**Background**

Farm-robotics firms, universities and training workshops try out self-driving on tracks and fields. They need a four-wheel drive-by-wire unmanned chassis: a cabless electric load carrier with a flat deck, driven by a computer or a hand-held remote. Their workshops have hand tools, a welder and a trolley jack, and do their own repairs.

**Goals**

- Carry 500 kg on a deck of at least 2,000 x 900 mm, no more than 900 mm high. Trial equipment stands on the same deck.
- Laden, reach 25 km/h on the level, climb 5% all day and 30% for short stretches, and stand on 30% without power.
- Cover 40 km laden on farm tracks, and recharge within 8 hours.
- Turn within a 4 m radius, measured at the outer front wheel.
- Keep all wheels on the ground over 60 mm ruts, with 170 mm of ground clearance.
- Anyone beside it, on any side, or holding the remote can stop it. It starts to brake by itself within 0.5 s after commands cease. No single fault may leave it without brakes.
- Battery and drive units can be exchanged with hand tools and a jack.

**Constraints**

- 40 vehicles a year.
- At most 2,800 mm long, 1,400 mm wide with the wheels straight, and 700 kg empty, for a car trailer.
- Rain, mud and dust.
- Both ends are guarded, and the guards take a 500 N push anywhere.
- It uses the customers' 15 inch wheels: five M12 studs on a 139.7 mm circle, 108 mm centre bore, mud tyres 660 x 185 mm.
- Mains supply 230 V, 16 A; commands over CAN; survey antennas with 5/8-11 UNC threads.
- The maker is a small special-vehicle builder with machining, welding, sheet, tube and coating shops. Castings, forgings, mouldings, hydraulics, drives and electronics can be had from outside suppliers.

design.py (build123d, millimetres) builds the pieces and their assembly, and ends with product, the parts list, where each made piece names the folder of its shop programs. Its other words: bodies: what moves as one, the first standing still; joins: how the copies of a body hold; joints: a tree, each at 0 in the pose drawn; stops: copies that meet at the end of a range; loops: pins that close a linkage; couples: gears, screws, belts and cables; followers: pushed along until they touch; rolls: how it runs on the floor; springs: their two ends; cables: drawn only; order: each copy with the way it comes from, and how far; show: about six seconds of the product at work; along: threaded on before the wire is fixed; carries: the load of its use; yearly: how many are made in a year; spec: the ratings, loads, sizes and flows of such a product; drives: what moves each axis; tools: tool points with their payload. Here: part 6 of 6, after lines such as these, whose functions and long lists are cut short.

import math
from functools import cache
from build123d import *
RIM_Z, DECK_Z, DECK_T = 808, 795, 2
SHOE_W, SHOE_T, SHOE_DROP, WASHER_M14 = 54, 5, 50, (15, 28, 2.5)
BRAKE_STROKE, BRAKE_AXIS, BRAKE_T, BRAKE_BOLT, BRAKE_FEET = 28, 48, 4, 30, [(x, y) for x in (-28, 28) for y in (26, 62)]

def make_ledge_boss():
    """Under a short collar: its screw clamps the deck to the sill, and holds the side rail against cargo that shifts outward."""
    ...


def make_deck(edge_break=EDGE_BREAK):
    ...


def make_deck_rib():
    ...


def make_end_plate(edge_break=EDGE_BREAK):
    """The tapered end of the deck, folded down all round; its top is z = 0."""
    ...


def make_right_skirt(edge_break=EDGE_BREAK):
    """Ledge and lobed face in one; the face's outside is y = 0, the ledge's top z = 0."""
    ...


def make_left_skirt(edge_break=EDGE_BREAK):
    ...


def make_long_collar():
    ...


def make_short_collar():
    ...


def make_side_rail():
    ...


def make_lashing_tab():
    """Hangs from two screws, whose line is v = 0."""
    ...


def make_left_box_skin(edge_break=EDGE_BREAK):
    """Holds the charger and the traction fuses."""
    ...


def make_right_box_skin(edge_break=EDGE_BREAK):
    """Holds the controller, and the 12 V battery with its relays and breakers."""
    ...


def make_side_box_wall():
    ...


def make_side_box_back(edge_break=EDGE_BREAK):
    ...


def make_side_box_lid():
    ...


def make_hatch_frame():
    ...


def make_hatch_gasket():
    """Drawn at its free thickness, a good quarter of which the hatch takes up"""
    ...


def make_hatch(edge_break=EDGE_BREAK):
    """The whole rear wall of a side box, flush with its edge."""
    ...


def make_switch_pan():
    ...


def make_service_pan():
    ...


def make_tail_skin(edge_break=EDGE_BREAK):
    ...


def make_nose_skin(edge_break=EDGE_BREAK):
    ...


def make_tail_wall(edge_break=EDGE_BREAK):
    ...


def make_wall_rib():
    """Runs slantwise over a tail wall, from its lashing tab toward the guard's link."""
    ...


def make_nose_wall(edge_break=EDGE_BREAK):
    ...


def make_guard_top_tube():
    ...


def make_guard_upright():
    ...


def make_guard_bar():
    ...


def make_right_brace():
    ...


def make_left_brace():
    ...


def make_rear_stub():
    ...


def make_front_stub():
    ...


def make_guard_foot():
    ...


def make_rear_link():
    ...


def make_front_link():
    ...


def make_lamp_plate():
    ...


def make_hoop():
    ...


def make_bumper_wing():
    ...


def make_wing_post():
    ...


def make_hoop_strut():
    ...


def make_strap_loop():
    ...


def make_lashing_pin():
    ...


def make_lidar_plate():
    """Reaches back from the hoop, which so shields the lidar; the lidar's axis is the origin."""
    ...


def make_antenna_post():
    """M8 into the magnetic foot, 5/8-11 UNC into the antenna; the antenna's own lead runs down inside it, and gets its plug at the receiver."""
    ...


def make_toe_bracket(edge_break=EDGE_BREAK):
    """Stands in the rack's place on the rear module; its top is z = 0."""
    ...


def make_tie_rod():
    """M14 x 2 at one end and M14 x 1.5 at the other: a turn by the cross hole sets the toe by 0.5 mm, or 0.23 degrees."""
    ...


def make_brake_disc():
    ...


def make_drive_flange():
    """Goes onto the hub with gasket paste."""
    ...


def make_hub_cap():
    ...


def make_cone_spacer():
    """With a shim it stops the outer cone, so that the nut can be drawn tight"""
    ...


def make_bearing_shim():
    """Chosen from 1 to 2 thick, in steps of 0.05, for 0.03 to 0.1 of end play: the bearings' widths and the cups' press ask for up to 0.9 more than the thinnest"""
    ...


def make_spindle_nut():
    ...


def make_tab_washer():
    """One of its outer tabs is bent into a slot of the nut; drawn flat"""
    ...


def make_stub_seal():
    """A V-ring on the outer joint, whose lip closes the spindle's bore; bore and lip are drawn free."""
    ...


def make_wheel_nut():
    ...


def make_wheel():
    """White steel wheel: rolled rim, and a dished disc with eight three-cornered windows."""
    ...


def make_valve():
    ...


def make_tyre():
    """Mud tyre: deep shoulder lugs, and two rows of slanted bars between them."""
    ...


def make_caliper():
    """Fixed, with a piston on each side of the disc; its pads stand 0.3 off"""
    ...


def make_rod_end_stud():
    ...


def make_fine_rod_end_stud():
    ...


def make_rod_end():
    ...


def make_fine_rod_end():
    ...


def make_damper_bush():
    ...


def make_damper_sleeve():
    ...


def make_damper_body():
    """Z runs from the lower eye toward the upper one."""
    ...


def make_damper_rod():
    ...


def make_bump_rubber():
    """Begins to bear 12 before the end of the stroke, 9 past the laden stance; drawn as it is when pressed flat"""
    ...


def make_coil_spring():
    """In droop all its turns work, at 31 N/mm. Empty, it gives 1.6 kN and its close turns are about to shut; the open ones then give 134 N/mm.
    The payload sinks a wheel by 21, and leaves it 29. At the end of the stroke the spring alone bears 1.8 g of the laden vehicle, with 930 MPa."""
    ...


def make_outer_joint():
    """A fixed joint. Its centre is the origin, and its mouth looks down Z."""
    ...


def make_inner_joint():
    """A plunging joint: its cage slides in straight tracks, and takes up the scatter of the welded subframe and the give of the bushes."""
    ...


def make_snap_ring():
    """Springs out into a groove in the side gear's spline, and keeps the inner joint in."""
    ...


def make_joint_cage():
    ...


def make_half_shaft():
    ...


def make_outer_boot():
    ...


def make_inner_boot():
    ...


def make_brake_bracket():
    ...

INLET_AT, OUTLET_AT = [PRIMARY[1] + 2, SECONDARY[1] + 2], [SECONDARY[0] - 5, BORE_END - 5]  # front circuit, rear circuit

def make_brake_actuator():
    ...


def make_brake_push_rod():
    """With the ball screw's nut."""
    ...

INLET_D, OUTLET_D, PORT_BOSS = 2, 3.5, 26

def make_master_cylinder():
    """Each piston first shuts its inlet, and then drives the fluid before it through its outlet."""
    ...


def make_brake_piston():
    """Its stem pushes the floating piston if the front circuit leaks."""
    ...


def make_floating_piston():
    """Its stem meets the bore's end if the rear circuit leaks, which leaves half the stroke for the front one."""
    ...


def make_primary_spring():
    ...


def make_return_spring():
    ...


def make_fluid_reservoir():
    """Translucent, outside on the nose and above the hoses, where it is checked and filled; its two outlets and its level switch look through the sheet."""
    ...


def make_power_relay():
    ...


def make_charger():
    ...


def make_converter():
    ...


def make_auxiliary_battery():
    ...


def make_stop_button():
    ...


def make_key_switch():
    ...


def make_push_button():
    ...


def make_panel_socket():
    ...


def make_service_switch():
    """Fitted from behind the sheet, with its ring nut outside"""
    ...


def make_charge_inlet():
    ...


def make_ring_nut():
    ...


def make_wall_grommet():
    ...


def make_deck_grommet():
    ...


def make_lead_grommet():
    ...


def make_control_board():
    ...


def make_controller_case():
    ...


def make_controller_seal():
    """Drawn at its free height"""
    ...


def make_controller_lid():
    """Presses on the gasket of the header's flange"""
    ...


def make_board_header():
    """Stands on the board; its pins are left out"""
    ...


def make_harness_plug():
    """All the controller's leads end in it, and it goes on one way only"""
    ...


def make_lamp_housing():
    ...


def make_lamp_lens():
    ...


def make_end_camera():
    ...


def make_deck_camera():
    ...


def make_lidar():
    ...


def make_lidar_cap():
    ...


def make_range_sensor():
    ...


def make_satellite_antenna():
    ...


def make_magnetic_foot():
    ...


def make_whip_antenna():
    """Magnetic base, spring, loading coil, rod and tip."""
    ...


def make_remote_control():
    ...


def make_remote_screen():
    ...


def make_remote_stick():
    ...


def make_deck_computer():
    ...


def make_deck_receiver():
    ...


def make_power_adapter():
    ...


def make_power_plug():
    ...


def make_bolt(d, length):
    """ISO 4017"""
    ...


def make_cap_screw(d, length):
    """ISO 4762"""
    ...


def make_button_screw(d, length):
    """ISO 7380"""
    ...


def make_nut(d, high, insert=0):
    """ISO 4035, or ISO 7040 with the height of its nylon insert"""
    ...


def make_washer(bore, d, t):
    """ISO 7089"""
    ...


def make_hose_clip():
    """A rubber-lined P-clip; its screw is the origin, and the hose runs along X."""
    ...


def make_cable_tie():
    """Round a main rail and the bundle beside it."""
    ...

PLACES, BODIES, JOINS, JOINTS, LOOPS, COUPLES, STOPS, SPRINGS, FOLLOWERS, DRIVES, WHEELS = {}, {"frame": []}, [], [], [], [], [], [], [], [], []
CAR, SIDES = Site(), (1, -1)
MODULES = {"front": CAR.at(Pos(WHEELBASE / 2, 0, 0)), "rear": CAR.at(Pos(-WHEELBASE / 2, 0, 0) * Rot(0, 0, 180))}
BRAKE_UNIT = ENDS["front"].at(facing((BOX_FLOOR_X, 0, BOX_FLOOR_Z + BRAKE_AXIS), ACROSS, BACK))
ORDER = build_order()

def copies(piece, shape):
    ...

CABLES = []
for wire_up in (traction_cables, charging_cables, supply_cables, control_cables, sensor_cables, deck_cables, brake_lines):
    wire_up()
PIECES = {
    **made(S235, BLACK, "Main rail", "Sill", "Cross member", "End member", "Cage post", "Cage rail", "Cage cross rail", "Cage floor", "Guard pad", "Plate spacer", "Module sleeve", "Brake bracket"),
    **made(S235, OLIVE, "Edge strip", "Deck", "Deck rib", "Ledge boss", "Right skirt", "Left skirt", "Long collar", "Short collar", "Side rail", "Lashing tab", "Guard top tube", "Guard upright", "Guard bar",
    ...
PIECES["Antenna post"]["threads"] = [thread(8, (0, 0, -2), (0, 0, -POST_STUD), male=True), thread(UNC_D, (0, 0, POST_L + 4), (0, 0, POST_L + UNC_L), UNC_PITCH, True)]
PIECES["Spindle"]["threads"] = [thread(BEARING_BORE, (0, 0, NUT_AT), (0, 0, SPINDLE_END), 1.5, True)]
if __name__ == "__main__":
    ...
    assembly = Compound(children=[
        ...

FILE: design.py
        *copies("Cone spacer", make_cone_spacer()),  # Cone spacer
        *copies("Bearing shim", make_bearing_shim()),  # Bearing shim
        *copies("Brake disc", make_brake_disc()),  # Brake disc
        *copies("Screw M8x25", make_cap_screw(8, 25)),  # Screw M8x25
        *copies("Tab washer", make_tab_washer()),  # Tab washer
        *copies("Spindle nut", make_spindle_nut()),  # Spindle nut
        *copies("Caliper", make_caliper()),  # Caliper
        *copies("Drive flange", make_drive_flange()),  # Drive flange
        *copies("Hub cap", make_hub_cap()),  # Hub cap
        *copies("Axle nut", make_nut(20, 10)),  # Axle nut
        *copies("Tyre", make_tyre()),  # Tyre
        *copies("Valve", make_valve()),  # Valve
        *copies("Wheel", make_wheel()),  # Wheel
        *copies("Wheel nut", make_wheel_nut()),  # Wheel nut
        *copies("Inner joint", make_inner_joint()),  # Inner joint
        *copies("Outer joint", make_outer_joint()),  # Outer joint
        *copies("Half shaft", make_half_shaft()),  # Half shaft
        *copies("Inner boot", make_inner_boot()),  # Inner boot
        *copies("Outer boot", make_outer_boot()),  # Outer boot
        *copies("Snap ring", make_snap_ring()),  # Snap ring
        *copies("Joint cage", make_joint_cage()),  # Joint cage
        *copies("Stub seal", make_stub_seal()),  # Stub seal
        *copies("Damper body", make_damper_body()),  # Damper body
        *copies("Coil spring", make_coil_spring()),  # Coil spring
        *copies("Damper rod", make_damper_rod()),  # Damper rod
        *copies("Bump rubber", make_bump_rubber()),  # Bump rubber
        *copies("Damper bush", make_damper_bush()),  # Damper bush
        *copies("Damper sleeve", make_damper_sleeve()),  # Damper sleeve
        *copies("Bolt M12x60", make_bolt(12, 60)),  # Bolt M12x60
        *copies("Hose clip", make_hose_clip()),  # Hose clip
        *copies("Screw M6x16", make_button_screw(6, 16)),  # Screw M6x16
        *copies("Tie rod", make_tie_rod()),  # Tie rod
        *copies("Rod end", make_rod_end()),  # Rod end
        *copies("Rod end stud", make_rod_end_stud()),  # Rod end stud
        *copies("Thin nut M14", make_nut(14, 7)),  # Thin nut M14
        *copies("Fine rod end", make_fine_rod_end()),  # Fine rod end
        *copies("Fine rod end stud", make_fine_rod_end_stud()),  # Fine rod end stud
        *copies("Fine nut M14", make_nut(14, 7)),  # Fine nut M14
        *copies("Washer M14", make_washer(*WASHER_M14)),  # Washer M14
        *copies("Bolt M14x35", make_bolt(14, 35)),  # Bolt M14x35
        *copies("Toe bracket", make_toe_bracket()),  # Toe bracket
        *copies("Cable tie", make_cable_tie()),  # Cable tie
        *copies("Left box skin", make_left_box_skin()),  # Left box skin
        *copies("Side box wall", make_side_box_wall()),  # Side box wall
        *copies("Side box back", make_side_box_back()),  # Side box back
        *copies("Hatch frame", make_hatch_frame()),  # Hatch frame
        *copies("Hatch gasket", make_hatch_gasket()),  # Hatch gasket
        *copies("Hatch", make_hatch()),  # Hatch
        *copies("Service pan", make_service_pan()),  # Service pan
        *copies("Switch pan", make_switch_pan()),  # Switch pan
        *copies("Side box lid", make_side_box_lid()),  # Side box lid
        *copies("Charger", make_charger()),  # Charger
        *copies("Stop button", make_stop_button()),  # Stop button
        *copies("Panel socket", make_panel_socket()),  # Panel socket
        *copies("Ring nut", make_ring_nut()),  # Ring nut
        *copies("Service switch", make_service_switch()),  # Service switch
        *copies("Right box skin", make_right_box_skin()),  # Right box skin
        *copies("Power relay", make_power_relay()),  # Power relay
        *copies("Controller case", make_controller_case()),  # Controller case

        *copies("Controller seal", make_controller_seal()),  # Controller seal
        *copies("Controller lid", make_controller_lid()),  # Controller lid
        *copies("Board header", make_board_header()),  # Board header
        *copies("Harness plug", make_harness_plug()),  # Harness plug
        *copies("Control board", make_control_board()),  # Control board
        *copies("Screw M3x6", make_button_screw(3, 6)),  # Screw M3x6
        *copies("Key switch", make_key_switch()),  # Key switch
        *copies("Push button", make_push_button()),  # Push button
        *copies("Deck", make_deck()),  # Deck
        *copies("Deck rib", make_deck_rib()),  # Deck rib
        *copies("Deck grommet", make_deck_grommet()),  # Deck grommet
        *copies("Lead grommet", make_lead_grommet()),  # Lead grommet
        *copies("End plate", make_end_plate()),  # End plate
        *copies("Black screw M6x10", make_button_screw(6, 10)),  # Black screw M6x10
        *copies("Left skirt", make_left_skirt()),  # Left skirt
        *copies("Long collar", make_long_collar()),  # Long collar
        *copies("Short collar", make_short_collar()),  # Short collar
        *copies("Side rail", make_side_rail()),  # Side rail
        *copies("Ledge boss", make_ledge_boss()),  # Ledge boss
        *copies("Lashing tab", make_lashing_tab()),  # Lashing tab
        *copies("Bright screw M6x12", make_button_screw(6, 12)),  # Bright screw M6x12
        *copies("Right skirt", make_right_skirt()),  # Right skirt
        *copies("Tail skin", make_tail_skin()),  # Tail skin
        *copies("Tail wall", make_tail_wall()),  # Tail wall
        *copies("Wall rib", make_wall_rib()),  # Wall rib
        *copies("Wall grommet", make_wall_grommet()),  # Wall grommet
        *copies("Charge inlet", make_charge_inlet()),  # Charge inlet
        *copies("End camera", make_end_camera()),  # End camera
        *copies("Auxiliary battery", make_auxiliary_battery()),  # Auxiliary battery
        *copies("Converter", make_converter()),  # Converter
        *copies("Guard top tube", make_guard_top_tube()),  # Guard top tube
        *copies("Guard upright", make_guard_upright()),  # Guard upright
        *copies("Guard bar", make_guard_bar()),  # Guard bar
        *copies("Right brace", make_right_brace()),  # Right brace
        *copies("Left brace", make_left_brace()),  # Left brace
        *copies("Rear stub", make_rear_stub()),  # Rear stub
        *copies("Guard foot", make_guard_foot()),  # Guard foot
        *copies("Rear link", make_rear_link()),  # Rear link
        *copies("Lamp plate", make_lamp_plate()),  # Lamp plate
        *copies("Lamp housing", make_lamp_housing()),  # Lamp housing
        *copies("Lamp lens", make_lamp_lens()),  # Lamp lens
        *copies("Screw M8x20", make_cap_screw(8, 20)),  # Screw M8x20
        *copies("Nose skin", make_nose_skin()),  # Nose skin
        *copies("Nose wall", make_nose_wall()),  # Nose wall
        *copies("Brake bracket", make_brake_bracket()),  # Brake bracket
        *copies("Brake actuator", make_brake_actuator()),  # Brake actuator
        *copies("Brake push rod", make_brake_push_rod()),  # Brake push rod
        *copies("Master cylinder", make_master_cylinder()),  # Master cylinder
        *copies("Fluid reservoir", make_fluid_reservoir()),  # Fluid reservoir
        *copies("Brake piston", make_brake_piston()),  # Brake piston
        *copies("Floating piston", make_floating_piston()),  # Floating piston
        *copies("Primary spring", make_primary_spring()),  # Primary spring
        *copies("Return spring", make_return_spring()),  # Return spring
        *copies("Hoop", make_hoop()),  # Hoop
        *copies("Hoop strut", make_hoop_strut()),  # Hoop strut
        *copies("Lidar plate", make_lidar_plate()),  # Lidar plate
        *copies("Bumper wing", make_bumper_wing()),  # Bumper wing
        *copies("Wing post", make_wing_post()),  # Wing post
        *copies("Strap loop", make_strap_loop()),  # Strap loop
        *copies("Lashing pin", make_lashing_pin()),  # Lashing pin
        *copies("Front stub", make_front_stub()),  # Front stub
        *copies("Front link", make_front_link()),  # Front link
        *copies("Lidar", make_lidar()),  # Lidar
        *copies("Lidar cap", make_lidar_cap()),  # Lidar cap
        *copies("Range sensor", make_range_sensor()),  # Range sensor
        *copies("Screw M6x30", make_button_screw(6, 30)),  # Screw M6x30
        *copies("Magnetic foot", make_magnetic_foot()),  # Magnetic foot
        *copies("Antenna post", make_antenna_post()),  # Antenna post
        *copies("Satellite antenna", make_satellite_antenna()),  # Satellite antenna
        *copies("Whip antenna", make_whip_antenna()),  # Whip antenna
        *copies("Deck camera", make_deck_camera()),  # Deck camera
        *copies("Deck computer", make_deck_computer()),  # Deck computer
        *copies("Deck receiver", make_deck_receiver()),  # Deck receiver
        *copies("Power adapter", make_power_adapter()),  # Power adapter
        *copies("Power plug", make_power_plug()),  # Power plug
        *copies("Remote control", make_remote_control()),  # Remote control
        *copies("Remote screen", make_remote_screen()),  # Remote screen
        *copies("Remote stick", make_remote_stick()),  # Remote stick
    ])


def scene(seconds, roll, steering=0, lift=(0, 0, 0, 0), **moves):
    arms = [f"{end} {side} lower arm" for end in MODULES for side in ("left", "right")]
    return {"move": {"roll": roll, "steering": steering, **dict(zip(arms, lift)), **moves}, "seconds": seconds}


PAYLOAD_KG = 500
product = {
    "name": "Four-wheel drive-by-wire unmanned chassis",
    "yearly": 40,
    "pieces": PIECES,
    "bodies": BODIES,
    "joins": JOINS,
    "joints": JOINTS,
    "loops": LOOPS,
    "couples": COUPLES,
    "stops": STOPS,
    "springs": SPRINGS,
    "followers": FOLLOWERS,
    "drives": DRIVES,
    "rolls": {"along": [1, 0, 0], "wheels": WHEELS},
    "tools": [{"on": "Deck-1", "at": [0, 0, DECK_Z], "payload_kg": PAYLOAD_KG}],
    "carries": [{"on": ["Deck-1"], "newtons": PAYLOAD_KG * 9.81}],
    # Rails
    #   76.8 V, 250 A peak: traction battery > fuse 250 A > service switch > contactor > both inverters, 125 A each; 35 mm2 (d 12)
    #   76.8 V, 8 A: service switch > branch fuse 20 A > converter, and the precharge unit, which bridges the contactor
    #   87.6 V, 15 A: charging inlet (230 V, three cores) > charger > branch fuse 20 A > battery; the inlet's earth also goes to the tail housing, the charger's to the frame and both inverters' plates
    #   13.8 V, 43 A from the converter, 100 A peak with the 12 V battery > key relay > fuse box; plus and minus of 16 mm2 each (d 8). The converter's enable (d 3) comes from the deck's breaker, behind the key relay
    #   fuse box > steering relay > steering 50 A, and back to the fuse box's minus, 10 mm2 each (d 6); > brake actuator 25 A; > deck 10 A; these two have two cores each. 19 V, 3 A: adapter > computer
    #   12 V battery > breaker 10 A > control board > key switch: with the key out nothing draws current. 5 V and 3.3 V: on the control board
    # Drivers and inputs
    #   traction motors, 250 A peak in a phase: their own inverter, three phases of 25 mm2 (d 11); resolver and winding sensor: the inverter's data plug (d 6)
    #   steering motor and angle sensor: the driver in the motor's end; brake actuator, pressure sensor and fluid level switch: the driver in the actuator
    #   contactor, precharge relay, steering relay, two parking brakes, tail lamps: one low-side switch each on the control board (d 5); key relay: the key switch
    #   key, start button, the contactor's auxiliary contact and the remote's serial line, which overrides the computer: inputs of the control board
    #   stop loop (red): left button - charger's interlock, open on mains - tail, nose and right buttons - the receiver's radio stop relay. It feeds the coils of contactor, steering relay and
    #   parking brakes, and the brake actuator's stop input: opened, it cuts traction and steering and applies both brakes; so does the board, 0.3 s after the last command
    #   CAN (grey), ended in the first and the last: brake actuator - steering - front inverter - control board - battery - rear inverter; stubs to the computer and the service socket
    #   lidar, range sensor, three cameras: the computer, which also feeds them; four satellite antennas and the whip: the receiver
    "cables": CABLES,
    "order": ORDER,
    "show": [
        scene(1.5, roll=1200),
        scene(1, roll=1600, steering=58, lift=(1, 1, 0, 0)),
        scene(1.5, roll=2000, steering=-58, lift=(1, 1, 0, 0)),
        scene(1, roll=2400, steering=-58, lift=(1, 9, 9, 0)),
        scene(0.8, roll=2700, steering=-58, lift=(9, 1, 0, 9)),
        {**scene(0.7, roll=2800, brake=26), "light": True},
    ],
    "spec": {"grams": 600000,
             "volts": 76.8,
             "flows": [{"of": "brake fluid", "bar": 70, "bore": 1.5, "open": {"brake": 0}, "shut": {"brake": BRAKE_STROKE},  # each circuit fills from the reservoir until its piston moves
                        "in": BRAKE_UNIT.point(0, PORT_BOSS - 3, BRAKE_T + inlet), "out": BRAKE_UNIT.point(PORT_BOSS - 2, 0, BRAKE_T + outlet)} for inlet, outlet in zip(INLET_AT, OUTLET_AT)]},
}
